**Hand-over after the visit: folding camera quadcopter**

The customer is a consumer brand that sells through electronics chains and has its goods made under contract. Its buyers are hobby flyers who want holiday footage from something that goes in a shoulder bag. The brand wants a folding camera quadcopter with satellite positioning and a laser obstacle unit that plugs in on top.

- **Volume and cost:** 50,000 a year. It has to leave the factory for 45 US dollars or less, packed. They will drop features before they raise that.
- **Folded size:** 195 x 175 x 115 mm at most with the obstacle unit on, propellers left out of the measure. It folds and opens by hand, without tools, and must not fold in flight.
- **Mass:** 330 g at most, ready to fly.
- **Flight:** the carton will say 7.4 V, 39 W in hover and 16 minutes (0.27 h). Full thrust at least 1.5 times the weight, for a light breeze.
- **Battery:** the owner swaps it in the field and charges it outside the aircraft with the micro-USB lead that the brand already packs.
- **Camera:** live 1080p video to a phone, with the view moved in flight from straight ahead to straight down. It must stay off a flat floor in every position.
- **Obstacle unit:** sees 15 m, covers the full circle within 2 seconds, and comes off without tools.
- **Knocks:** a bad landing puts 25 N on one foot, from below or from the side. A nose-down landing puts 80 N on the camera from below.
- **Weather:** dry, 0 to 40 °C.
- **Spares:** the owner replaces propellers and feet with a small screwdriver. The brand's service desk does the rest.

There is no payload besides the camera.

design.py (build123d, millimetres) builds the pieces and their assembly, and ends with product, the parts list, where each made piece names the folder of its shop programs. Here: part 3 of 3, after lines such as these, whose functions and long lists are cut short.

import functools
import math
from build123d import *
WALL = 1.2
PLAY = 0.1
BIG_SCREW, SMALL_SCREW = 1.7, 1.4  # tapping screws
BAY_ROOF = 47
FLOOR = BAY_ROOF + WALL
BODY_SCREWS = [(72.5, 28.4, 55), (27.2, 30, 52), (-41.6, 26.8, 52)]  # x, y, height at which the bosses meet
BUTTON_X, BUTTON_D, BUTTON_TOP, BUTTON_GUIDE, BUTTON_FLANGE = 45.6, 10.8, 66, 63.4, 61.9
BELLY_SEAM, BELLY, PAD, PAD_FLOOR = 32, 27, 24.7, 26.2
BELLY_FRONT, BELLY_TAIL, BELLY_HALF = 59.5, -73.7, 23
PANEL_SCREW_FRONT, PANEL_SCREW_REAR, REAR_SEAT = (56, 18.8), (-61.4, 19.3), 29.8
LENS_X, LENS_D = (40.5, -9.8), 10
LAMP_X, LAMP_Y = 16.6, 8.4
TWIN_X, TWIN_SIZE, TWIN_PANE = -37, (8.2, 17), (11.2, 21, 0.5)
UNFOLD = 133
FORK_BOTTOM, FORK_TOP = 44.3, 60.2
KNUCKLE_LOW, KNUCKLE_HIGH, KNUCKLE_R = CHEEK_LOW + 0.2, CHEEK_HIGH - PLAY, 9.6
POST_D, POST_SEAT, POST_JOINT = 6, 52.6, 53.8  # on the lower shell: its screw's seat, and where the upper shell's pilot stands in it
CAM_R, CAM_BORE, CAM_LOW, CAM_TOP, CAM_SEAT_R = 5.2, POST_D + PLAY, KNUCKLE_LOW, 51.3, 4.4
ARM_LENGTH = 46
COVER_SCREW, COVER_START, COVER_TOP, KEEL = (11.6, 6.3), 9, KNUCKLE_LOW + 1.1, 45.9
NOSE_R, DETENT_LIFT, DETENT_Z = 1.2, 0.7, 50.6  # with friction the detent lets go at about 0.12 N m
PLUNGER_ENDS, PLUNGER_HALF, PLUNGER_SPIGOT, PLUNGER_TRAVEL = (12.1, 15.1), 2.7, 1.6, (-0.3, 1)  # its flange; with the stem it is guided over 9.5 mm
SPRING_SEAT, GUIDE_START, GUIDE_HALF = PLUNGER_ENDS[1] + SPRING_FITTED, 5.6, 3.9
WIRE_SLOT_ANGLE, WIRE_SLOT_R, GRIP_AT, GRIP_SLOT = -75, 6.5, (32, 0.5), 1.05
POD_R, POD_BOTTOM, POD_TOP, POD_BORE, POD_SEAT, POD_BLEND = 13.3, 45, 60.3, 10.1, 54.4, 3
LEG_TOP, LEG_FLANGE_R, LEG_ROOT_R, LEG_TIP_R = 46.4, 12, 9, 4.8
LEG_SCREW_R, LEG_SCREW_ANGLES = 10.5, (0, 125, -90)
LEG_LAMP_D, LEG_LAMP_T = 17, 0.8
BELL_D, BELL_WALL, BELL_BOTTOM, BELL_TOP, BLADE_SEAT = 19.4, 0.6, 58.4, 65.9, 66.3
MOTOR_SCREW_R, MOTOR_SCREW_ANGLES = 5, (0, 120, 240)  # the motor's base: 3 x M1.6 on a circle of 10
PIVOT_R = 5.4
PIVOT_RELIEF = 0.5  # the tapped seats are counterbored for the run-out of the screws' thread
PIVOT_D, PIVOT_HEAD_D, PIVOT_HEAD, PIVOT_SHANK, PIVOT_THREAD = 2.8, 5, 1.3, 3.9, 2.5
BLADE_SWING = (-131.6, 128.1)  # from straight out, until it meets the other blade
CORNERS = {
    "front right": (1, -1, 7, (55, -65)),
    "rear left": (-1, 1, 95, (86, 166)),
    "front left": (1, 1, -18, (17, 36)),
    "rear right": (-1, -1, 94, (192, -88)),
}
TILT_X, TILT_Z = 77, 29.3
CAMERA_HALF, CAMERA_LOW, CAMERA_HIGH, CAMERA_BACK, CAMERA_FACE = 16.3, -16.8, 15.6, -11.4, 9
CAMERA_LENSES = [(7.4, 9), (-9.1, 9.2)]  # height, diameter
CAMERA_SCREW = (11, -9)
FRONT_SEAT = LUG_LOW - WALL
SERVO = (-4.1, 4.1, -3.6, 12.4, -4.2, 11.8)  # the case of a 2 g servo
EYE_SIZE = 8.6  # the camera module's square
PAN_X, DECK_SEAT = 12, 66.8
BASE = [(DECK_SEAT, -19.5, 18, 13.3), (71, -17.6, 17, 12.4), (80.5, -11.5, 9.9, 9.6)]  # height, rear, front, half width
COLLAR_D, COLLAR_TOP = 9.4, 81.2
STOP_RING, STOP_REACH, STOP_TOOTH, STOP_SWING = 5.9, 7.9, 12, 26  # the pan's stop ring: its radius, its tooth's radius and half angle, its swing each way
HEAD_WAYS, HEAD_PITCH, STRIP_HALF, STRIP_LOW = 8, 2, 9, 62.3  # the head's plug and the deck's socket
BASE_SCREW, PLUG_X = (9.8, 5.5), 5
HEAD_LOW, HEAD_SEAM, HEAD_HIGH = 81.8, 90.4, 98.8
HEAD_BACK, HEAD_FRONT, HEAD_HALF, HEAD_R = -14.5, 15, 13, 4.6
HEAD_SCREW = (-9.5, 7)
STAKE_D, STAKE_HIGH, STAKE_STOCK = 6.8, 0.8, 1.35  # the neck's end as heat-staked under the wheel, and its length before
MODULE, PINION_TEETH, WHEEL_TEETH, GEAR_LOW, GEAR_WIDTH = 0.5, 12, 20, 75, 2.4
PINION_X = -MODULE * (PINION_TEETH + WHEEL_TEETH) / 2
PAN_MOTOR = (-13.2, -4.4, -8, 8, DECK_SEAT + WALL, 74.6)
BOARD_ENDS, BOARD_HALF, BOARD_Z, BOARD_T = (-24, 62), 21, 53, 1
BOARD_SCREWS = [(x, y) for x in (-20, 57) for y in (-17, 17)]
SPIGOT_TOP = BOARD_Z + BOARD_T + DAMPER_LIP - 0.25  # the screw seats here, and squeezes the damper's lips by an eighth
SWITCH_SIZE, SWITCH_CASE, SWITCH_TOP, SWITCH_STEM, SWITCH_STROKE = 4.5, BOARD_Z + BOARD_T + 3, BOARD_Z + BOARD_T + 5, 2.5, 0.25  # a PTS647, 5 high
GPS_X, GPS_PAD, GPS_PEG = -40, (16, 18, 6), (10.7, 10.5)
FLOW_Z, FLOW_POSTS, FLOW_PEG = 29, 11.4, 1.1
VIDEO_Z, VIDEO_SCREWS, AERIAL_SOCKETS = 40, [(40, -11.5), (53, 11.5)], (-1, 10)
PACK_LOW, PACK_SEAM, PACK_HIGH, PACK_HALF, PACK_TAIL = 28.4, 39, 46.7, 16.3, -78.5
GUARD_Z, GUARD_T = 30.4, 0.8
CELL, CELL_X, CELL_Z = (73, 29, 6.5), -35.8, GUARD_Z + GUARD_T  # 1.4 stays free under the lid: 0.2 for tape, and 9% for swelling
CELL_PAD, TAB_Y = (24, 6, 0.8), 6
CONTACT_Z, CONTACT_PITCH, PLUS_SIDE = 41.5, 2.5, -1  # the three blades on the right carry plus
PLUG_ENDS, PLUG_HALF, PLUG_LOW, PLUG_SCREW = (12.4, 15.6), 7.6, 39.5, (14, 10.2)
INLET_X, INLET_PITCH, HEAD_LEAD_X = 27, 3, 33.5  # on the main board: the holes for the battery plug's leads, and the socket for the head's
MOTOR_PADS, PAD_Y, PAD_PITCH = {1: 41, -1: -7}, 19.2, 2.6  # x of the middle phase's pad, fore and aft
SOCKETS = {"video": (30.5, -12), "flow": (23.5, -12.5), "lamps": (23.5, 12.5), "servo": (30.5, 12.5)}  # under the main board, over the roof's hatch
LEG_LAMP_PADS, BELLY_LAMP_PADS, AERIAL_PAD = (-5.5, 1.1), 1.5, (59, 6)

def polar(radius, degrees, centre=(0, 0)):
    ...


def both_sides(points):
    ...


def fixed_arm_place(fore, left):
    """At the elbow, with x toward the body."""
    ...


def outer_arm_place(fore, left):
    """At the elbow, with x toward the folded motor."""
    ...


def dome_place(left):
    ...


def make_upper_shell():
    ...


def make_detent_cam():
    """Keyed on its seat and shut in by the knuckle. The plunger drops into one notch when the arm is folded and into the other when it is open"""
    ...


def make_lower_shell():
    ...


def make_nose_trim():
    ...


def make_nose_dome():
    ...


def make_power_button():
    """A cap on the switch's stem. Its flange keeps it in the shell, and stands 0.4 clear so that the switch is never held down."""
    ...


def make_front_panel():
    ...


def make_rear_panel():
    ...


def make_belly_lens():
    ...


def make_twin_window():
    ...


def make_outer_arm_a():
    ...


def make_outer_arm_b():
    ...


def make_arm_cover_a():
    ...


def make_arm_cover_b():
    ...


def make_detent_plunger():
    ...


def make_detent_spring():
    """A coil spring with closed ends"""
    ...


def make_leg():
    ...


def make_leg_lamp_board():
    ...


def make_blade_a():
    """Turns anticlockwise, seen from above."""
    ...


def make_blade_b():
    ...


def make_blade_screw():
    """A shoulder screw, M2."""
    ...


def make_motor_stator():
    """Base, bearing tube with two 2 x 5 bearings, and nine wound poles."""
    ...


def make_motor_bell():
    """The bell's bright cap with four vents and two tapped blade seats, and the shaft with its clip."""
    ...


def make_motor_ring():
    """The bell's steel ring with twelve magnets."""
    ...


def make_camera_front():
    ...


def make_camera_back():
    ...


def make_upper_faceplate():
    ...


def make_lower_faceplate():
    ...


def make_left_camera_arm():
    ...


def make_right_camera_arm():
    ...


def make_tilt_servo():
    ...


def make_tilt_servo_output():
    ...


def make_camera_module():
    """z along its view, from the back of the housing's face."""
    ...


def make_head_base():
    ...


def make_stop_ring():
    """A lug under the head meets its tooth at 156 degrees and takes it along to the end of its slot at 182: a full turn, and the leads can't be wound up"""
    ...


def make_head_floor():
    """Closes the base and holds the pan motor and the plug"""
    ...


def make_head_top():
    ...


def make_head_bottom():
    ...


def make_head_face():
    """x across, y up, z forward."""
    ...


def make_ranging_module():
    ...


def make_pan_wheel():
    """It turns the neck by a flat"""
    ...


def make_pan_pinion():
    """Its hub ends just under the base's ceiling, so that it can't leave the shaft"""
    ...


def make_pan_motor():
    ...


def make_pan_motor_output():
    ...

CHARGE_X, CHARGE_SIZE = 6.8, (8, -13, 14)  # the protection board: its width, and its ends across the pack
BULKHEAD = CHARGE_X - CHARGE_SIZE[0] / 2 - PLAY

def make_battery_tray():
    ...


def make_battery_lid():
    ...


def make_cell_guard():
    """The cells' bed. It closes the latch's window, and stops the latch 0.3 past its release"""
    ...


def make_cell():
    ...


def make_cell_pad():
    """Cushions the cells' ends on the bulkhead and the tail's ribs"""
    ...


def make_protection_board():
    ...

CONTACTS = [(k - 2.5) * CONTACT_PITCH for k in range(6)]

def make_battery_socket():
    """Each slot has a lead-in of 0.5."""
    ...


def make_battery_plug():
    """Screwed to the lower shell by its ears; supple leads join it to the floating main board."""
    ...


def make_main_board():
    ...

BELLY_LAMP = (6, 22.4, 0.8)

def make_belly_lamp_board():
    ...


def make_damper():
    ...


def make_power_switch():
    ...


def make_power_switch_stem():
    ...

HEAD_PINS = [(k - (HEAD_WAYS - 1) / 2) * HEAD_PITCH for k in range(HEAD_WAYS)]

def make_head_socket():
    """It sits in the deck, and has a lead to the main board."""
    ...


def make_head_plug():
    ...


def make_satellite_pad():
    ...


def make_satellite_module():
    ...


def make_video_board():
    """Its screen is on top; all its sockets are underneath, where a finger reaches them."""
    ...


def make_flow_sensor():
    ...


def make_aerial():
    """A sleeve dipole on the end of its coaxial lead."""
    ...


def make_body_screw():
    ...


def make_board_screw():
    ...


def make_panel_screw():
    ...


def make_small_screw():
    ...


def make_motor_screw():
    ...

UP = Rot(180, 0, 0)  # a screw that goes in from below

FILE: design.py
ARMS = [outer_arm_place(fore, left) for fore, left, *_ in CORNERS.values()]
HANDS = [-fore * left for fore, left, *_ in CORNERS.values()]
PODS = [arm * Pos(ARM_LENGTH, 0) for arm in ARMS]
ROTORS = [Pos(pod.position) * Rot(0, 0, corner[2]) for pod, corner in zip(PODS, CORNERS.values())]
PIVOTS = [Pos((rotor * Pos(side * PIVOT_R, 0, BLADE_SEAT)).position) * Rot(0, 0, heading) for rotor, corner in zip(ROTORS, CORNERS.values()) for side, heading in zip((1, -1), corner[3])]
FLUNG = [(corner[2] + 180 * k - heading + 180) % 360 - 180 for corner in CORNERS.values() for k, heading in enumerate(corner[3])]
CAMERA, HEAD = Pos(TILT_X, 0, TILT_Z), Pos(PAN_X, 0)
FORWARD = Plane.YZ.location
AERIALS = [fixed_arm_place(1, left) * Pos(17, left * 5, FORK_BOTTOM + WALL + 1.4) for left in (-1, 1)]


def point(place, x, y, z):
    return [round(v, 2) for v in (place * Pos(x, y, z)).position]


def way(place, x, y, z):
    return [round(v, 3) for v in (Rot(*place.orientation) * Pos(x, y, z)).position]


def lead(d, colour, *stations):
    """A cable through stations (body, place, point, direction)."""
    return {"d": d, "finish": colour + " plastic", "through": [[body, point(place, *at), way(place, *toward)] for body, place, at, toward in stations]}

def arm_leads():
    """From the main board through the grip in the fixed arm, in a bow that pays out 8 mm as the arm opens, over the knuckle, down through its slot and out to the pod."""
    leads, here, (grip, middle) = [], Location(), GRIP_AT
    for (name, (fore, left, *_)), arm, hand in zip(CORNERS.items(), ARMS, HANDS):
        fixed, body = fixed_arm_place(fore, left), name + " arm"
        for k, (colour, lane) in enumerate(zip(("red", "yellow", "black", "white", "blue"), (-1.7, -0.55, 0.6, 1.45, 2))):
            lamp, pad = k > 2, (k - 1) * 1.15
            slot = polar(WIRE_SLOT_R, hand * (WIRE_SLOT_ANGLE - 9 * lane))
            start = (MOTOR_PADS[fore] + fore * (k - 1) * PAD_PITCH, left * PAD_Y, BOARD_Z + BOARD_T)
            past_boss = [("frame", here, (-40, left * (20 + lane), 56.5), (-1, left * 0.2, 0))] * (fore < 0)
            run = [("frame", here, start, (0, 0, 1)), *past_boss, ("frame", fixed, (45, hand * (middle - lane), 53.5), (-1, 0, -0.6)), ("frame", fixed, (grip, hand * middle, 48 + lane), (-1, 0, 0)),
                   ("frame", fixed, (26, hand * 5.8, 52.6 + lane), (-0.6, 0, 1)), ("frame", fixed, (16, hand * (-4.4 - lane), 56.9), (-1, -hand * 0.3, 0)),
                   (body, arm, (*slot, KNUCKLE_HIGH - 0.4), (0, 0, -1)), (body, arm, (10.5, hand * -5.6, 51 - lane), (1, 0, 0)), (body, arm, (SPRING_SEAT + 1.5, hand * -5.2, 51 - lane), (1, 0, 0))]
            if lamp:
                run += [(body, arm, (ARM_LENGTH + LEG_LAMP_PADS[0], (7 - 2 * k) * LEG_LAMP_PADS[1], LEG_TOP + LEG_LAMP_T), (0.5, 0, -1))]
            else:
                run += [(body, arm, (34, hand * pad, 50.6), (1, 0, 0)), (body, arm, (ARM_LENGTH - 8.1, hand * pad, POD_SEAT - 0.6), (0.3, 0, 1)), (body, arm, (ARM_LENGTH - 7, hand * pad, POD_SEAT + 1.8), (0.6, 0, 1))]
            leads.append(lead(0.5 if lamp else 1.1, colour, *run))
    return leads


def body_leads():
    here, top, down, up, aft, ahead = Location(), BOARD_Z + BOARD_T, (0, 0, -1), (0, 0, 1), (-1, 0, 0), (1, 0, 0)
    frame = lambda at, toward: ("frame", here, at, toward)
    camera = lambda at, toward: ("camera", CAMERA, at, toward)
    socket = lambda name, shift=0: [frame((SOCKETS[name][0], SOCKETS[name][1] + shift, z), up) for z in (BAY_ROOF - 2, BOARD_Z)]
    (video_back, _), (video_front, _) = VIDEO_SCREWS
    leads = [
        lead(1.4, "black", frame((GPS_X + 12.5, 0, FLOOR + GPS_PAD[2] + 2.4), ahead), frame((BOARD_ENDS[0] + 2.5, 0, top + 0.6), (1, 0, -0.4))),
        # The camera's flat lead lies in a rolling loop under the video board: it has 20 mm to pay out, and looking down takes 10.
        lead(0.3, "orange", camera((5.6, -2, CAMERA_LENSES[0][0] - EYE_SIZE / 2), down), camera((5.4, -2, -3), down), camera((0, -2, -5.6), aft), camera((CAMERA_BACK + 0.5, -2, -3.2), (-1, 0, 0.4)),
             frame((BELLY_FRONT - 1, -2, 32.5), (-1, 0, 0.4)), frame((42, -2, 32.5), aft), frame((39.5, -2, 35), up), frame((42, -2, 37.5), ahead), frame((video_front - 2, -2, VIDEO_Z - 0.8), ahead)),
        lead(0.6, "white", frame((*AERIAL_PAD, top), up), frame((66, 6, 57), ahead), frame((78, 2, 55), (0.5, -1, -0.3)), frame((79, -6, 53.1), (0, -1, 0))),  # the radio's quarter-wave wire
        lead(1, "white", frame((video_back - 3, -6.5, VIDEO_Z - 1.5), aft), frame((31, -8.5, 36), (-0.6, -1, 0)), *socket("video")),
        # The panels' leads are long enough to be plugged with the panel held 25 mm off.
        lead(1, "white", frame((LENS_X[0] - 7, -4.6, FLOW_Z + 0.8), aft), frame((24, -4.6, 30), aft), frame((19, -11, 30.5), (0, -1, 0)), frame((25, -17, 31), ahead), frame((30, -14, 35), (0, 0.5, 1)), *socket("flow")),
        # The deck's socket for the head: eight cores, plugged before the upper shell goes down.
        lead(1, "white", frame((PAN_X + PLUG_X, 0, STRIP_LOW), down), frame((20, 6, 58.3), (0.3, 1, 0)), frame((22, 17, 59), (0.3, 1, 0)), frame((28, 22, 61), ahead), frame((HEAD_LEAD_X, 15, 63), (0, -1, 0)),
             frame((HEAD_LEAD_X, 4, 63), (0, -1, 0)), frame((HEAD_LEAD_X, 0, top + 4.3), down)),
    ]
    pin = lambda k: ("frame", HEAD, (PLUG_X, HEAD_PINS[k], DECK_SEAT + 3), (0.4, 0, -1))
    for k, (colour, way_) in enumerate((("black", 0), ("yellow", 5), ("white", 6), ("red", 7))):  # ranging module: a loop in the head spreads the twist over 45 mm
        (x, y), lane = polar(0.45, 90 * k - 135), 0.7 * (k - 1.5)
        leads.append(lead(0.5, colour, ("head", HEAD, (2.5, lane, 95), aft), ("head", HEAD, (-7, lane, 95), aft), ("head", HEAD, (-11, lane, 91), down), ("head", HEAD, (-6, lane, 87), ahead),
                          ("head", HEAD, (x, y, HEAD_LOW + 1), down), ("frame", HEAD, (x, y, GEAR_LOW - STAKE_HIGH - 0.2), down), pin(way_)))
    for k, colour in enumerate(("black", "orange", "green", "blue", "white")):  # the pan's potentiometer and motor
        leads.append(lead(0.5, colour, ("frame", HEAD, (PAN_MOTOR[1], k - 6, 72), ahead), pin(k)))
    for k, colour in enumerate(("black", "red", "white")):  # tilt servo, with a bow in the belly that pays out 25 mm
        y = 2.6 + k
        leads.append(lead(0.6, colour, camera((SERVO[0], y, -2), aft), camera((CAMERA_BACK + 0.5, y, -3.2), aft), frame((BELLY_FRONT - 1.2, y, 33.5), (-1, 0, 0.5)), frame((51, y + 9, 34.5), aft),
                          frame((45, y, 35), aft), frame((39, y + 11, 34.5), aft), frame((33, y + 5, 36), (-1, -0.5, 0.6)), *socket("servo", k - 1)))
    for side, colour in ((-1, "black"), (1, "red")):  # belly lamps
        leads.append(lead(0.6, colour, frame((LAMP_X, side * BELLY_LAMP_PADS, PAD_FLOOR + BELLY_LAMP[2]), up), frame((22, side / 2, 30.5), ahead), frame((30 + side / 2, 8, 31), (0, 1, 0)), frame((24, 17 + side / 2, 31.5), aft),
                          frame((19.5, 13 + side / 2, 35), (0, -0.5, 1)), *socket("lamps", -side / 2)))
        for upper in (0, 1):  # each cell's two flat tabs go straight to the protection board, which puts the cells in series
            tab = frame((CELL_X + CELL[0] / 2, side * TAB_Y, CELL_Z + CELL[2] * (upper + 0.5)), ahead)
            leads.append(lead(0.2, "grey", tab, frame((BULKHEAD + 1, side * TAB_Y, PACK_SEAM - BOARD_T * (1 - upper)), (0, 0, 1 - 2 * upper))))
    for k, y in enumerate(CONTACTS):  # a 22 AWG silicone lead from each blade, in a slack bow
        hole = (k - 2.5) * INLET_PITCH
        leads.append(lead(1.5, "red" if y * PLUS_SIDE > 0 else "black", frame((PLUG_ENDS[1], 0.85 * y, CONTACT_Z), ahead), frame((24, y, 38.5), ahead), frame((INLET_X + 2, hole, 43.5), up), frame((INLET_X, hole, BOARD_Z), up)))
    for aerial, left, y in zip(AERIALS, (-1, 1), AERIAL_SOCKETS):
        leads.append(lead(0.8, "grey", ("frame", aerial, (24, 0, 0), (1, 0, 0.6)), frame((46, left * 21, 50.6), (-1, -left * 0.5, 0)), frame((36.5, left * 16, 50), (-1, -left * 0.3, 0)), frame((33.8, left * 14.8, BAY_ROOF), down),
                          frame((34, left * 14, 40), (0, -left * 0.3, -1)), frame((34, y + left * 2.5, 37.5), (0.3, -left, 0)), frame((video_back - 2, y, VIDEO_Z - 0.8), ahead)))
    return leads


def copies(name, first, count=1):
    return [f"{name}-{first + k}" for k in range(count)]


def put(names, toward=None, travel=15):
    return {"put": [names] if isinstance(names, str) else names, **({"from": toward, "travel": travel} if toward else {})}


ABOVE, BELOW, AHEAD, BEHIND = [0, 0, 1], [0, 0, -1], [1, 0, 0], [-1, 0, 0]


def corner_entries():
    """Bodies, joints, stops, drives and steps of assembly of the four arms."""
    out = {key: [] for key in ("joints", "stops", "followers", "springs", "drives", "groups", "blades")} | {"bodies": {}}
    for k, (name, arm, pod, hand) in enumerate(zip(CORNERS, ARMS, PODS, HANDS)):
        n, letter = k + 1, "A" if hand > 0 else "B"
        shell, cover = f"Outer arm {letter}-{k % 2 + 1}", f"Arm cover {letter}-{k % 2 + 1}"
        stator, bell, ring, lamp, leg = (f"{piece}-{n}" for piece in ("Motor stator", "Motor bell", "Motor ring", "Leg lamp board", "Leg"))
        spring, plunger, cam = (f"Detent {piece}-{n}" for piece in ("spring", "plunger", "cam"))
        motor_screws, leg_screws, cover_screw = copies("Motor screw", 3 * k + 1, 3), copies("Small screw", 3 * k + 1, 3), f"Small screw-{12 + n}"
        blades, pivots = copies(f"Blade {letter}", 2 * (k % 2) + 1, 2), copies("Blade screw", 2 * k + 1, 2)
        elbow, rotor, detent = name + " elbow", name + " rotor", name + " detent"
        out["bodies"] |= {name + " arm": [shell, cover, stator, spring, lamp, leg, cover_screw, *motor_screws, *leg_screws], name + " bell": [bell, ring, *pivots], name + " plunger": [plunger]}
        out["joints"] += [
            {"name": elbow, "type": "hinge", "on": "frame", "moves": name + " arm", "at": point(arm, 0, 0, CAM_TOP), "axis": [0, 0, hand], "range": [0, UNFOLD], "holds_by": [plunger, cam]},
            {"name": detent, "type": "slide", "on": name + " arm", "moves": name + " plunger", "at": point(arm, PLUNGER_ENDS[0], 0, DETENT_Z), "axis": way(arm, 1, 0, 0), "range": list(PLUNGER_TRAVEL)},
            {"name": rotor, "type": "hinge", "on": name + " arm", "moves": name + " bell", "at": point(pod, 0, 0, BELL_TOP), "axis": [0, 0, hand], "after": {other + " elbow": UNFOLD for other in CORNERS}}]
        for j, blade in enumerate(blades):
            out["bodies"][f"{name} blade {j + 1}"] = [blade]
            pivot, swing = f"{name} pivot {j + 1}", sorted(round(FLUNG[2 * k + j] + hand * end, 1) for end in BLADE_SWING)
            # A blade hangs free on its pivot, and the spin flings it out.
            out["joints"].append({"name": pivot, "type": "hinge", "on": name + " bell", "moves": f"{name} blade {j + 1}", "at": point(PIVOTS[2 * k + j], 0, 0, 2), "axis": ABOVE, "range": swing,
                                  "after": {elbow: UNFOLD, f"{name} pivot {2 - j}": FLUNG[2 * k + 1 - j]}})
            out["stops"] += [{"joint": pivot, "at": end, "between": [blade, blades[1 - j]]} for end in swing]
            out["blades"] += [put(blade, ABOVE), put(pivots[j], ABOVE)]
        out["stops"] += [{"joint": elbow, "at": 0, "between": [cover, "Lower shell-1"]}, {"joint": elbow, "at": UNFOLD, "between": [shell, "Upper shell-1"]}]
        out["stops"] += [{"joint": detent, "at": end, "between": [plunger, shell]} for end in PLUNGER_TRAVEL]
        out["followers"].append({"joint": detent, "between": [plunger, cam], "toward": -1})
        out["springs"].append({"copy": spring, "from": [name + " plunger", point(arm, PLUNGER_ENDS[1], 0, DETENT_Z)], "to": [name + " arm", point(arm, SPRING_SEAT, 0, DETENT_Z)]})
        out["drives"].append({"joint": rotor, "by": [stator, bell], "rated": 0.009, "peak": 0.015, "speed": 55000})
        out["groups"].append({"group": name, "steps": [put(shell), put([stator, bell, ring], ABOVE), put(motor_screws, BELOW),
                                                      {"group": detent, "steps": [put(plunger), put(spring, way(arm, 1, 0, 0))]}, put("@" + detent, BELOW), put(cover, BELOW), put(cover_screw, BELOW), put(lamp, BELOW), put(leg, BELOW), put(leg_screws, BELOW, 50)]})
    return out


if __name__ == "__main__":
    arm_a, arm_b, cover_a, cover_b, blade_a, blade_b = make_outer_arm_a(), make_outer_arm_b(), make_arm_cover_a(), make_arm_cover_b(), make_blade_a(), make_blade_b()
    spring, leg, leg_lamp, stator, bell, ring, blade_screw = make_detent_spring(), make_leg(), make_leg_lamp_board(), make_motor_stator(), make_motor_bell(), make_motor_ring(), make_blade_screw()
    body_screw, board_screw, panel_screw, small_screw, motor_screw = make_body_screw(), make_board_screw(), make_panel_screw(), make_small_screw(), make_motor_screw()
    detent_cam, plunger, dome, belly_lens, damper, cell, cell_pad, aerial = make_detent_cam(), make_detent_plunger(), make_nose_dome(), make_belly_lens(), make_damper(), make_cell(), make_cell_pad(), make_aerial()
    assembly = Compound(children=[
        Location() * make_lower_shell(),  # Lower shell-1
        Location() * make_upper_shell(),  # Upper shell-1
        Location() * make_nose_trim(),  # Nose trim-1
        *[dome_place(left) * dome for left in (-1, 1)],  # Nose dome
        Pos(BUTTON_X, 0) * make_power_button(),  # Power button-1
        Location() * make_front_panel(),  # Front panel-1
        Location() * make_rear_panel(),  # Rear panel-1
        *[Pos(x, 0) * belly_lens for x in LENS_X],  # Belly lens
        Pos(TWIN_X, 0, PAD_FLOOR) * make_twin_window(),  # Twin window-1
        Pos(LAMP_X, 0, PAD_FLOOR) * make_belly_lamp_board(),  # Belly lamp board-1
        Pos(LENS_X[0], 0, FLOW_Z) * make_flow_sensor(),  # Flow sensor-1
        Pos(0, 0, VIDEO_Z) * make_video_board(),  # Video board-1
        *[place * aerial for place in AERIALS],  # Aerial
        Pos(0, 0, BOARD_Z) * make_main_board(),  # Main board-1
        *[Pos(x, y, BOARD_Z) * damper for x, y in BOARD_SCREWS],  # Damper
        Pos(BUTTON_X, 0) * make_power_switch(),  # Power switch-1
        Pos(BUTTON_X, 0) * make_power_switch_stem(),  # Power switch stem-1
        Location() * make_battery_plug(),  # Battery plug-1
        Pos(PAN_X + PLUG_X, 0) * make_head_socket(),  # Head socket-1
        Pos(GPS_X, 0, FLOOR) * make_satellite_pad(),  # Satellite pad-1
        Pos(GPS_X, 0, FLOOR + GPS_PAD[2]) * make_satellite_module(),  # Satellite module-1
        Location() * make_battery_tray(),  # Battery tray-1
        Location() * make_battery_lid(),  # Battery lid-1
        *[Pos(CELL_X, 0, CELL_Z + k * CELL[2]) * cell for k in range(2)],  # Cell
        Pos(CELL_X, 0, GUARD_Z) * make_cell_guard(),  # Cell guard-1
        *[Pos(x, 0, CELL_Z + CELL[2]) * FORWARD * cell_pad for x in (CELL_X - CELL[0] / 2 - CELL_PAD[2], CELL_X + CELL[0] / 2)],  # Cell pad
        Pos(CHARGE_X, 0, PACK_SEAM) * make_protection_board(),  # Protection board-1
        Location() * make_battery_socket(),  # Battery socket-1
        *[place * arm_a for place in ARMS[:2]],  # Outer arm A
        *[place * arm_b for place in ARMS[2:]],  # Outer arm B
        *[place * cover_a for place in ARMS[:2]],  # Arm cover A
        *[place * cover_b for place in ARMS[2:]],  # Arm cover B
        *[place * plunger for place in ARMS],  # Detent plunger
        *[place * Pos(PLUNGER_ENDS[1], 0, DETENT_Z) * FORWARD * spring for place in ARMS],  # Detent spring
        *[fixed_arm_place(fore, left) * Rot(0, 0, UNFOLD if fore * left > 0 else 0) * detent_cam for fore, left, *_ in CORNERS.values()],  # Detent cam
        *[pod * leg for pod in PODS],  # Leg
        *[pod * Pos(0, 0, LEG_TOP) * leg_lamp for pod in PODS],  # Leg lamp board
        *[pod * stator for pod in PODS],  # Motor stator
        *[rotor * bell for rotor in ROTORS],  # Motor bell
        *[rotor * ring for rotor in ROTORS],  # Motor ring
        *[pivot * Pos(0, 0, PLAY) * blade_a for pivot in PIVOTS[:4]],  # Blade A
        *[pivot * Pos(0, 0, PLAY) * blade_b for pivot in PIVOTS[4:]],  # Blade B
        *[pivot * blade_screw for pivot in PIVOTS],  # Blade screw
        CAMERA * make_left_camera_arm(),  # Left camera arm-1
        CAMERA * make_right_camera_arm(),  # Right camera arm-1
        CAMERA * make_camera_front(),  # Camera front-1
        CAMERA * make_camera_back(),  # Camera back-1
        CAMERA * Pos(CAMERA_FACE, 0) * FORWARD * make_upper_faceplate(),  # Upper faceplate-1
        CAMERA * Pos(CAMERA_FACE, 0) * FORWARD * make_lower_faceplate(),  # Lower faceplate-1
        CAMERA * Pos(CAMERA_FACE - WALL, 0, CAMERA_LENSES[0][0]) * FORWARD * make_camera_module(),  # Camera module-1
        CAMERA * make_tilt_servo(),  # Tilt servo-1
        CAMERA * make_tilt_servo_output(),  # Tilt servo output-1
        HEAD * make_head_base(),  # Head base-1
        HEAD * make_stop_ring(),  # Stop ring-1
        HEAD * make_head_floor(),  # Head floor-1
        HEAD * Pos(PLUG_X, 0) * make_head_plug(),  # Head plug-1
        HEAD * make_pan_motor(),  # Pan motor-1
        HEAD * Pos(PINION_X, 0) * make_pan_motor_output(),  # Pan motor output-1
        HEAD * Pos(PINION_X, 0) * make_pan_pinion(),  # Pan pinion-1
        HEAD * make_pan_wheel(),  # Pan wheel-1
        HEAD * make_head_bottom(),  # Head bottom-1
        HEAD * make_head_top(),  # Head top-1
        HEAD * Pos(HEAD_FRONT - 1.4, 0) * FORWARD * make_head_face(),  # Head face-1
        HEAD * make_ranging_module(),  # Ranging module-1
        *[Pos(x, y, z - WALL) * UP * body_screw for x, y, z in both_sides(BODY_SCREWS)],  # Body screw
        *[arm * Pos(0, 0, POST_SEAT) * UP * body_screw for arm in ARMS],  # Body screw
        *[Pos(x, y, SPIGOT_TOP) * board_screw for x, y in BOARD_SCREWS],  # Board screw
        *[Pos(x, y, z) * UP * panel_screw for x, y, z in both_sides([(*PANEL_SCREW_FRONT, FRONT_SEAT), (*PANEL_SCREW_REAR, REAR_SEAT)])],  # Panel screw
        *[pod * Pos(*polar(LEG_SCREW_R, angle), LEG_TOP - WALL) * UP * small_screw for pod in PODS for angle in LEG_SCREW_ANGLES],  # Small screw
        *[arm * Pos(COVER_SCREW[0], hand * COVER_SCREW[1], KNUCKLE_LOW + 1.2) * UP * small_screw for arm, hand in zip(ARMS, HANDS)],  # Small screw
        *[Pos(x, y, VIDEO_Z) * UP * small_screw for x, y in VIDEO_SCREWS],  # Small screw
        *[CAMERA * FORWARD * Pos(side * CAMERA_SCREW[0], CAMERA_SCREW[1], -WALL) * UP * small_screw for side in (-1, 1)],  # Small screw
        *[HEAD * Pos(x, y, HEAD_SEAM - WALL) * UP * small_screw for x, y in both_sides([HEAD_SCREW])],  # Small screw
        *[HEAD * Pos(x, y, DECK_SEAT + 1.4) * UP * small_screw for x, y in both_sides([BASE_SCREW])],  # Small screw
        *[Pos(x, y, PLUG_LOW) * UP * small_screw for x, y in both_sides([PLUG_SCREW])],  # Small screw
        *[pod * Pos(*polar(MOTOR_SCREW_R, angle), POD_SEAT - WALL) * UP * motor_screw for pod in PODS for angle in MOTOR_SCREW_ANGLES],  # Motor screw
    ])

    GREY, BLACK = "#bdbec2 plastic", "#232326 plastic"
    made = lambda material, finish, *names: {name: {"folder": name.lower().replace(" ", "_"), "material": material, "finish": finish} for name in names}
    bought = lambda what, finish, material, grams, **more: {"bought": what, "finish": finish, "material": material, "grams": grams, **more}
    tapped = lambda d, pitch, x, y, z0, z1: {"male": False, "d": d, "pitch": pitch, "from": [x, y, z0], "to": [x, y, z1]}
    MOTOR = "1503 brushless outrunner motor 2300 KV 7.4 V 25 W (40 W for a minute), 9 poles, 12 magnets, two ball bearings"
    SERVO_NAME = "2 g micro servo 5 V 0.5 W with potentiometer, 0.03 N m"
    PAN_NAME = "flat micro worm gear motor 5 V 0.3 W, 0.012 N m, with 0.02 N m slip clutch, and multi-turn potentiometer on its output"
    SWITCH_NAME = "tactile switch PTS647, 4.5 x 4.5 x 5, with return spring, 12 V 50 mA"
    corners = corner_entries()
    video_screws, camera_screws, head_screws, base_screws, plug_screws = (copies("Small screw", first, 2) for first in (17, 19, 21, 23, 25))
    elbows = {name + " elbow": UNFOLD for name in CORNERS}
    spin = lambda turns: {name + " rotor": 360 * turns for name in CORNERS}

    product = {
        "name": "Folding GPS camera quadcopter",
        "yearly": 50000,
        "pieces": {
            **made("ABS", GREY, "Lower shell", "Upper shell", "Nose trim", "Power button", "Front panel", "Rear panel", "Battery tray", "Battery lid", "Outer arm A", "Outer arm B", "Arm cover A", "Arm cover B",
                   "Left camera arm", "Right camera arm", "Camera front", "Camera back"),
            **made("ABS", BLACK, "Head base", "Head floor", "Head top"),
            "Head bottom": {"folder": "head_bottom", "material": "ABS", "finish": BLACK, "set": True},
            # Smoked, and clear enough for the flow sensor. The nose domes, the lower camera lens, the rear belly lens and the twin window have no sensor behind them
            **made("PC", "#0c0c0e plastic", "Nose dome", "Belly lens", "Twin window", "Upper faceplate", "Lower faceplate", "Head face"),
            **made("PC", "#e2e2ea plastic", "Leg"),
            **made("PC", GREY, "Cell guard"),
            **made("acetal (POM)", BLACK, "Stop ring"),
            **made("PA6", "#2c2c30 plastic", "Blade A", "Blade B"),
            **made("acetal (POM)", "white plastic", "Pan wheel", "Detent cam"),
            **made("PA6", "white plastic", "Pan pinion", "Detent plunger"),
            **made("silicone", "black rubber", "Damper"),
            **made("foam", "black foam", "Satellite pad", "Cell pad"),
            **made("FR4", "green plastic", "Main board"),
            **made("FR4", "white plastic", "Leg lamp board", "Belly lamp board"),
            **made("spring steel", "steel", "Detent spring"),
            # The blade screws seat on their shoulders. They and the motor screws carry a thread-locking patch, which is not listed
            "Blade screw": {"folder": "blade_screw", "material": "cold-heading steel C10C", "finish": "nickel", "threads": [{"male": True, "d": 2, "pitch": 0.4, "from": [0, 0, -0.4], "to": [0, 0, -PIVOT_THREAD]}]},
            "Body screw": {"bought": "TAPPING 1.7x6"},
            "Board screw": bought("washer-head tapping screw 1.7 x 6, flange 5", "nickel", "steel", 0.2, threads=[{"male": True, "d": BIG_SCREW, "pitch": -0.765, "from": [0, 0, 0], "to": [0, 0, -6]}]),
            "Panel screw": {"bought": "TAPPING 1.4x10"},
            "Small screw": {"bought": "TAPPING 1.4x4"},
            "Motor screw": {"bought": "ISO7045 M1.6x3"},
            "Motor stator": bought(MOTOR, "copper", "steel", 4.6, threads=[tapped(1.6, 0.35, *polar(MOTOR_SCREW_R, angle), POD_SEAT, POD_SEAT + 2.2) for angle in MOTOR_SCREW_ANGLES]),
            "Motor ring": bought(MOTOR, "nickel", "steel", 2.6),
            "Motor bell": bought(MOTOR, "nickel", "aluminium", 1.2, threads=[tapped(2, 0.4, side * PIVOT_R, 0, BLADE_SEAT - PIVOT_RELIEF, BLADE_SEAT - PIVOT_THREAD - 0.1) for side in (-1, 1)]),
            "Tilt servo": bought(SERVO_NAME, "black plastic", "ABS", 2),
            "Tilt servo output": bought(SERVO_NAME, "white plastic", "acetal (POM)", 0.1),
            "Pan motor": bought(PAN_NAME, "black plastic", "ABS", 2),
            "Pan motor output": bought(PAN_NAME, "steel", "steel", 0.2),
            "Camera module": bought("camera module 1080p 3.3 V 0.3 W with lens and flat lead", "#4a4650 plastic", "PC", 0.8),
            "Ranging module": bought("laser ranging module 5 V 0.4 W, 20 m", "#55535a plastic", "PC", 2.5),
            "Flow sensor": bought("optical flow sensor module 3.3 V 0.1 W", "green plastic", "FR4", 0.8),
            "Video board": bought("Wi-Fi video module 5 GHz 5 V 1.5 W", "green plastic", "FR4", 4),
            "Aerial": bought("5 GHz sleeve dipole aerial on coaxial lead", "brass", "brass", 0.4),
            "Satellite module": bought("GPS module with compass and 18 mm patch aerial 3.3 V 0.15 W", "#c9a58a plastic", "ceramic", 7),
            "Power switch": bought(SWITCH_NAME, "black plastic", "PA6", 0.08),
            "Power switch stem": bought(SWITCH_NAME, "black plastic", "PA6", 0.02),
            "Battery plug": bought("6-way blade battery plug, 2.5 pitch, 25 A, with ears and solder tails", "black plastic", "PA6", 1.2),
            "Battery socket": bought("6-way blade battery socket, 2.5 pitch, 25 A, for the board", "black plastic", "PA6", 0.8),
            "Head socket": bought("8-way socket strip, 2.0 pitch, 1 A, on a lead with a JST SH plug", "black plastic", "PA6", 0.3),
            "Head plug": bought("8-way pin strip, 2.0 pitch, 1 A", "black plastic", "PA6", 0.3),
            "Cell": bought("lithium polymer pouch cell 3.7 V 1600 mAh 15C, 6.5 x 29 x 73", "aluminium", "aluminium", 30.3),
            "Protection board": bought("2S lithium protection and USB charging module 25 A with thermistor and fuse", "green plastic", "FR4", 1.5),
        },
        "bodies": {
            "frame": ["Lower shell-1"],
            **corners["bodies"],
            "camera": ["Camera front-1", "Camera back-1", "Upper faceplate-1", "Lower faceplate-1", "Camera module-1", "Tilt servo-1", *camera_screws],
            "head": ["Head bottom-1", "Head top-1", "Head face-1", "Ranging module-1", "Pan wheel-1", *head_screws],
            "button": ["Power button-1", "Power switch stem-1"],
            "stop ring": ["Stop ring-1"],
            "pinion": ["Pan pinion-1", "Pan motor output-1"],
        },
        "joins": [
            *[[name, "Upper shell-1", "glue"] for name in copies("Nose dome", 1, 2)],
            ["Belly lens-1", "Front panel-1", "glue"], ["Flow sensor-1", "Front panel-1", "glue"],
            *[[name, "Rear panel-1", "glue"] for name in ("Belly lens-2", "Twin window-1", "Belly lamp board-1")],
            *[[name, "Lower shell-1", "glue"] for name in ("Aerial-1", "Aerial-2", "Satellite pad-1")],
            ["Satellite module-1", "Satellite pad-1", "glue"],
            *[[board, arm, "glue"] for board, arm in zip(copies("Leg lamp board", 1, 4), copies("Outer arm A", 1, 2) + copies("Outer arm B", 1, 2))],
            ["Power switch-1", "Main board-1", "solder"], ["Battery socket-1", "Protection board-1", "solder"], ["Head socket-1", "Upper shell-1", "glue"],
            # The guard, the cells, the pads and the satellite module are held by double-sided tape
            ["Cell guard-1", "Battery tray-1", "glue"], ["Cell-1", "Cell guard-1", "glue"],
            *[[name, "Cell-2", "glue"] for name in ("Cell-1", "Cell pad-1", "Cell pad-2")],
            ["Battery lid-1", "Battery tray-1", "weld"],  # ultrasonic
            ["Battery tray-1", "Rear panel-1", "snap"],
            *[[name, "Lower shell-1", "snap"] for name in ("Front panel-1", "Rear panel-1")],
            *[[name, "Camera front-1", "glue"] for name in ("Upper faceplate-1", "Lower faceplate-1", "Camera module-1", "Tilt servo-1")],
            ["Head base-1", "Upper shell-1", "snap"], ["Head plug-1", "Head floor-1", "glue"], ["Pan motor-1", "Head floor-1", "glue"],
            ["Pan pinion-1", "Pan motor output-1", "press"], ["Power button-1", "Power switch stem-1", "press"],
            ["Ranging module-1", "Head bottom-1", "glue"], ["Head face-1", "Head bottom-1", "glue"], ["Head bottom-1", "Pan wheel-1", "stake"],
        ],
        "joints": [
            *corners["joints"],
            {"name": "camera tilt", "type": "hinge", "on": "frame", "moves": "camera", "at": [TILT_X, 0, TILT_Z], "axis": [0, 1, 0], "range": [0, 90]},
            {"name": "head pan", "type": "hinge", "on": "frame", "moves": "head", "at": [PAN_X, 0, COLLAR_TOP], "axis": ABOVE, "range": [-180, 180]},
            {"name": "pan stop", "type": "hinge", "on": "frame", "moves": "stop ring", "at": [PAN_X, 0, BASE[2][0]], "axis": ABOVE, "range": [-STOP_SWING, STOP_SWING]},
            {"name": "pan pinion", "type": "hinge", "on": "frame", "moves": "pinion", "at": [PAN_X + PINION_X, 0, GEAR_LOW], "axis": ABOVE},
            # Nothing holds the button down: the switch's own dome brings it back to the switch's own stop
            {"name": "power button", "type": "slide", "on": "frame", "moves": "button", "at": [BUTTON_X, 0, SWITCH_CASE], "axis": BELOW, "range": [0, SWITCH_STROKE], "holds_by": ["Power switch-1", "Power switch stem-1"]},
        ],
        "stops": [*corners["stops"], {"joint": "power button", "at": SWITCH_STROKE, "between": ["Power switch stem-1", "Power switch-1"]},
                  *[{"joint": "pan stop", "at": end, "between": ["Stop ring-1", "Head base-1"]} for end in (-STOP_SWING, STOP_SWING)]],
        "followers": [*corners["followers"], {"joint": "pan stop", "between": ["Stop ring-1", "Head bottom-1"], "pushed": True}],
        "springs": corners["springs"],
        "couples": [{"follows": "pan pinion", "drive": "head pan", "ratio": -WHEEL_TEETH / PINION_TEETH, "between": ["Pan pinion-1", "Pan wheel-1"]}],
        "drives": [
            *corners["drives"],
            {"joint": "camera tilt", "by": ["Tilt servo output-1", "Tilt servo-1"], "rated": 0.02, "peak": 0.03, "speed": 60},
            {"joint": "head pan", "by": ["Pan motor-1", "Pan motor output-1"], "rated": 0.01, "peak": 0.018, "speed": 240},
        ],
        "balances": True,  # it flies

        # Rails: 7.4 V, 5.3 A in hover, 16 A at full throttle and 19 A on a full pack (8.4 V), from the two cells (24 A) through the protection board, its socket and the
        #   battery plug (25 A each) and six 22 AWG leads to the main board; 5 V 2 A from its step-down converter; 3.3 V 0.5 A from its regulator.
        #   The power switch only wakes both, and carries under 1 mA. Tabs, protection and contacts are all at the pack's nose, 45 mm ahead of the compass.
        # Motors: each has a processor and a three-phase bridge on the main board, and three 26 AWG leads through its elbow, soldered there. They are sensorless and have no brakes.
        #   At 4.15 mN m an ampere they hover at 6,750 rpm, 8 mN m and 2.1 A (1.1 A from the pack); full throttle is 9,200 rpm, 15 mN m, 3.8 A and 1.9 times the weight,
        #   and 4.5 A on a full pack.
        # Lamps: two 30 AWG leads to each leg and to the belly, switched from 5 V.
        # Tilt servo: 5 V and a pulse line, three leads through the belly's front. Camera: flat lead to the video board, which takes 5 V and a serial line.
        # Obstacle head, through the eight-way plug: the pan motor's two leads from an H-bridge on the main board (5 V, 60 mA), its potentiometer on 3.3 V, and the
        #   ranging module's 5 V and a two-wire bus of its own, in the hollow neck. Turned by hand, the motor's clutch slips at 7 N on teeth that bear 18.
        # Satellite module and flow sensor: 3.3 V and a serial line each. There is no stop button: pulling the battery cuts the drives.
        "cables": arm_leads() + body_leads(),
        "order": [
            put("Lower shell-1"),
            put(["Aerial-1", "Aerial-2", "Satellite pad-1", *copies("Detent cam", 1, 4)], ABOVE), put("Satellite module-1", ABOVE),
            {"group": "main board", "steps": [put("Main board-1"), put(["Power switch-1", "Power switch stem-1"], ABOVE), put("Power button-1", ABOVE), put(copies("Damper", 1, 4), ABOVE)]},
            put("@main board", ABOVE, 25), put(copies("Board screw", 1, 4), ABOVE),
            put("Battery plug-1", BELOW, 20), put(plug_screws, BELOW),
            *[step for group in corners["groups"] for step in (group, put("@" + group["group"], ABOVE, 70))],
            put("Nose trim-1", ABOVE),
            {"group": "deck", "steps": [put("Upper shell-1"), put("Head socket-1", ABOVE), *[put(f"Nose dome-{k + 1}", way(dome_place(left), 0, 0, 1)) for k, left in enumerate((-1, 1))]]},
            put("@deck", ABOVE, 30), put(copies("Body screw", 1, 10), BELOW, 25),
            put("Video board-1", BELOW), put(video_screws, BELOW),
            {"group": "camera", "steps": [
                put("Camera front-1"), put(["Upper faceplate-1", "Lower faceplate-1"], AHEAD), put("Camera module-1", BEHIND), put(["Tilt servo-1", "Tilt servo output-1"], BEHIND),
                put("Camera back-1", BEHIND), put(camera_screws, BEHIND), put("Left camera arm-1", [0, 1, 0]), put("Right camera arm-1", [0, -1, 0])]},
            put("@camera", BELOW, 40),
            {"group": "rear panel", "steps": [put("Rear panel-1"), put(["Belly lens-2", "Twin window-1", "Belly lamp board-1"], ABOVE)]},
            put("@rear panel", BELOW, 20), put(copies("Panel screw", 3, 2), BELOW),
            {"group": "front panel", "steps": [put("Front panel-1"), put("Belly lens-1", ABOVE), put("Flow sensor-1", ABOVE)]},
            put("@front panel", BELOW, 20), put(copies("Panel screw", 1, 2), BELOW),
            *corners["blades"],
            {"group": "head", "steps": [put("Head bottom-1"), put("Ranging module-1", ABOVE), put("Head face-1", AHEAD), put("Head top-1", ABOVE), put(head_screws, BELOW)]},
            {"group": "pan drive", "steps": [put("Head floor-1"), put("Head plug-1", BELOW), put(["Pan motor-1", "Pan motor output-1"], ABOVE), put("Pan pinion-1", ABOVE)]},
            {"group": "obstacle head", "steps": [put("Head base-1"), put("Stop ring-1", ABOVE), put("@head", ABOVE), put("Pan wheel-1", BELOW), put("@pan drive", BELOW, 20), put(base_screws, BELOW)]},
            put("@obstacle head", ABOVE, 20),
            {"group": "cells", "steps": [put("Cell-1"), put("Cell-2", ABOVE), put("Cell pad-1", BEHIND), put("Cell pad-2", AHEAD)]},
            {"group": "protection", "steps": [put("Protection board-1"), put("Battery socket-1", ABOVE)]},
            {"group": "battery", "steps": [put("Battery tray-1"), put("Cell guard-1", ABOVE), put("@protection", ABOVE), put("@cells", ABOVE), put("Battery lid-1", ABOVE)]},
            put("@battery", BEHIND, 100),
        ],
        "show": [
            {"move": elbows, "seconds": 1.5},
            {"move": {"power button": SWITCH_STROKE}, "seconds": 0.15},
            {"move": {"power button": 0}, "light": True, "seconds": 0.15},
            {"move": {**spin(1), **{f"{name} pivot {j + 1}": FLUNG[2 * k + j] for k, name in enumerate(CORNERS) for j in range(2)}}, "seconds": 0.7, "steady": True},
            {"move": {**spin(4), "camera tilt": 90, "head pan": 180}, "seconds": 1.3, "steady": True},
            {"move": {**spin(9), "camera tilt": 30, "head pan": -180}, "seconds": 1.6, "steady": True},
            {"move": {**spin(12), "camera tilt": 0, "head pan": 0}, "seconds": 1, "steady": True},
        ],
        "spec": {"grams": 260, "size": [None, None, 102], "volts": 7.4, "watts": 39, "run_hours": 0.27},
    }
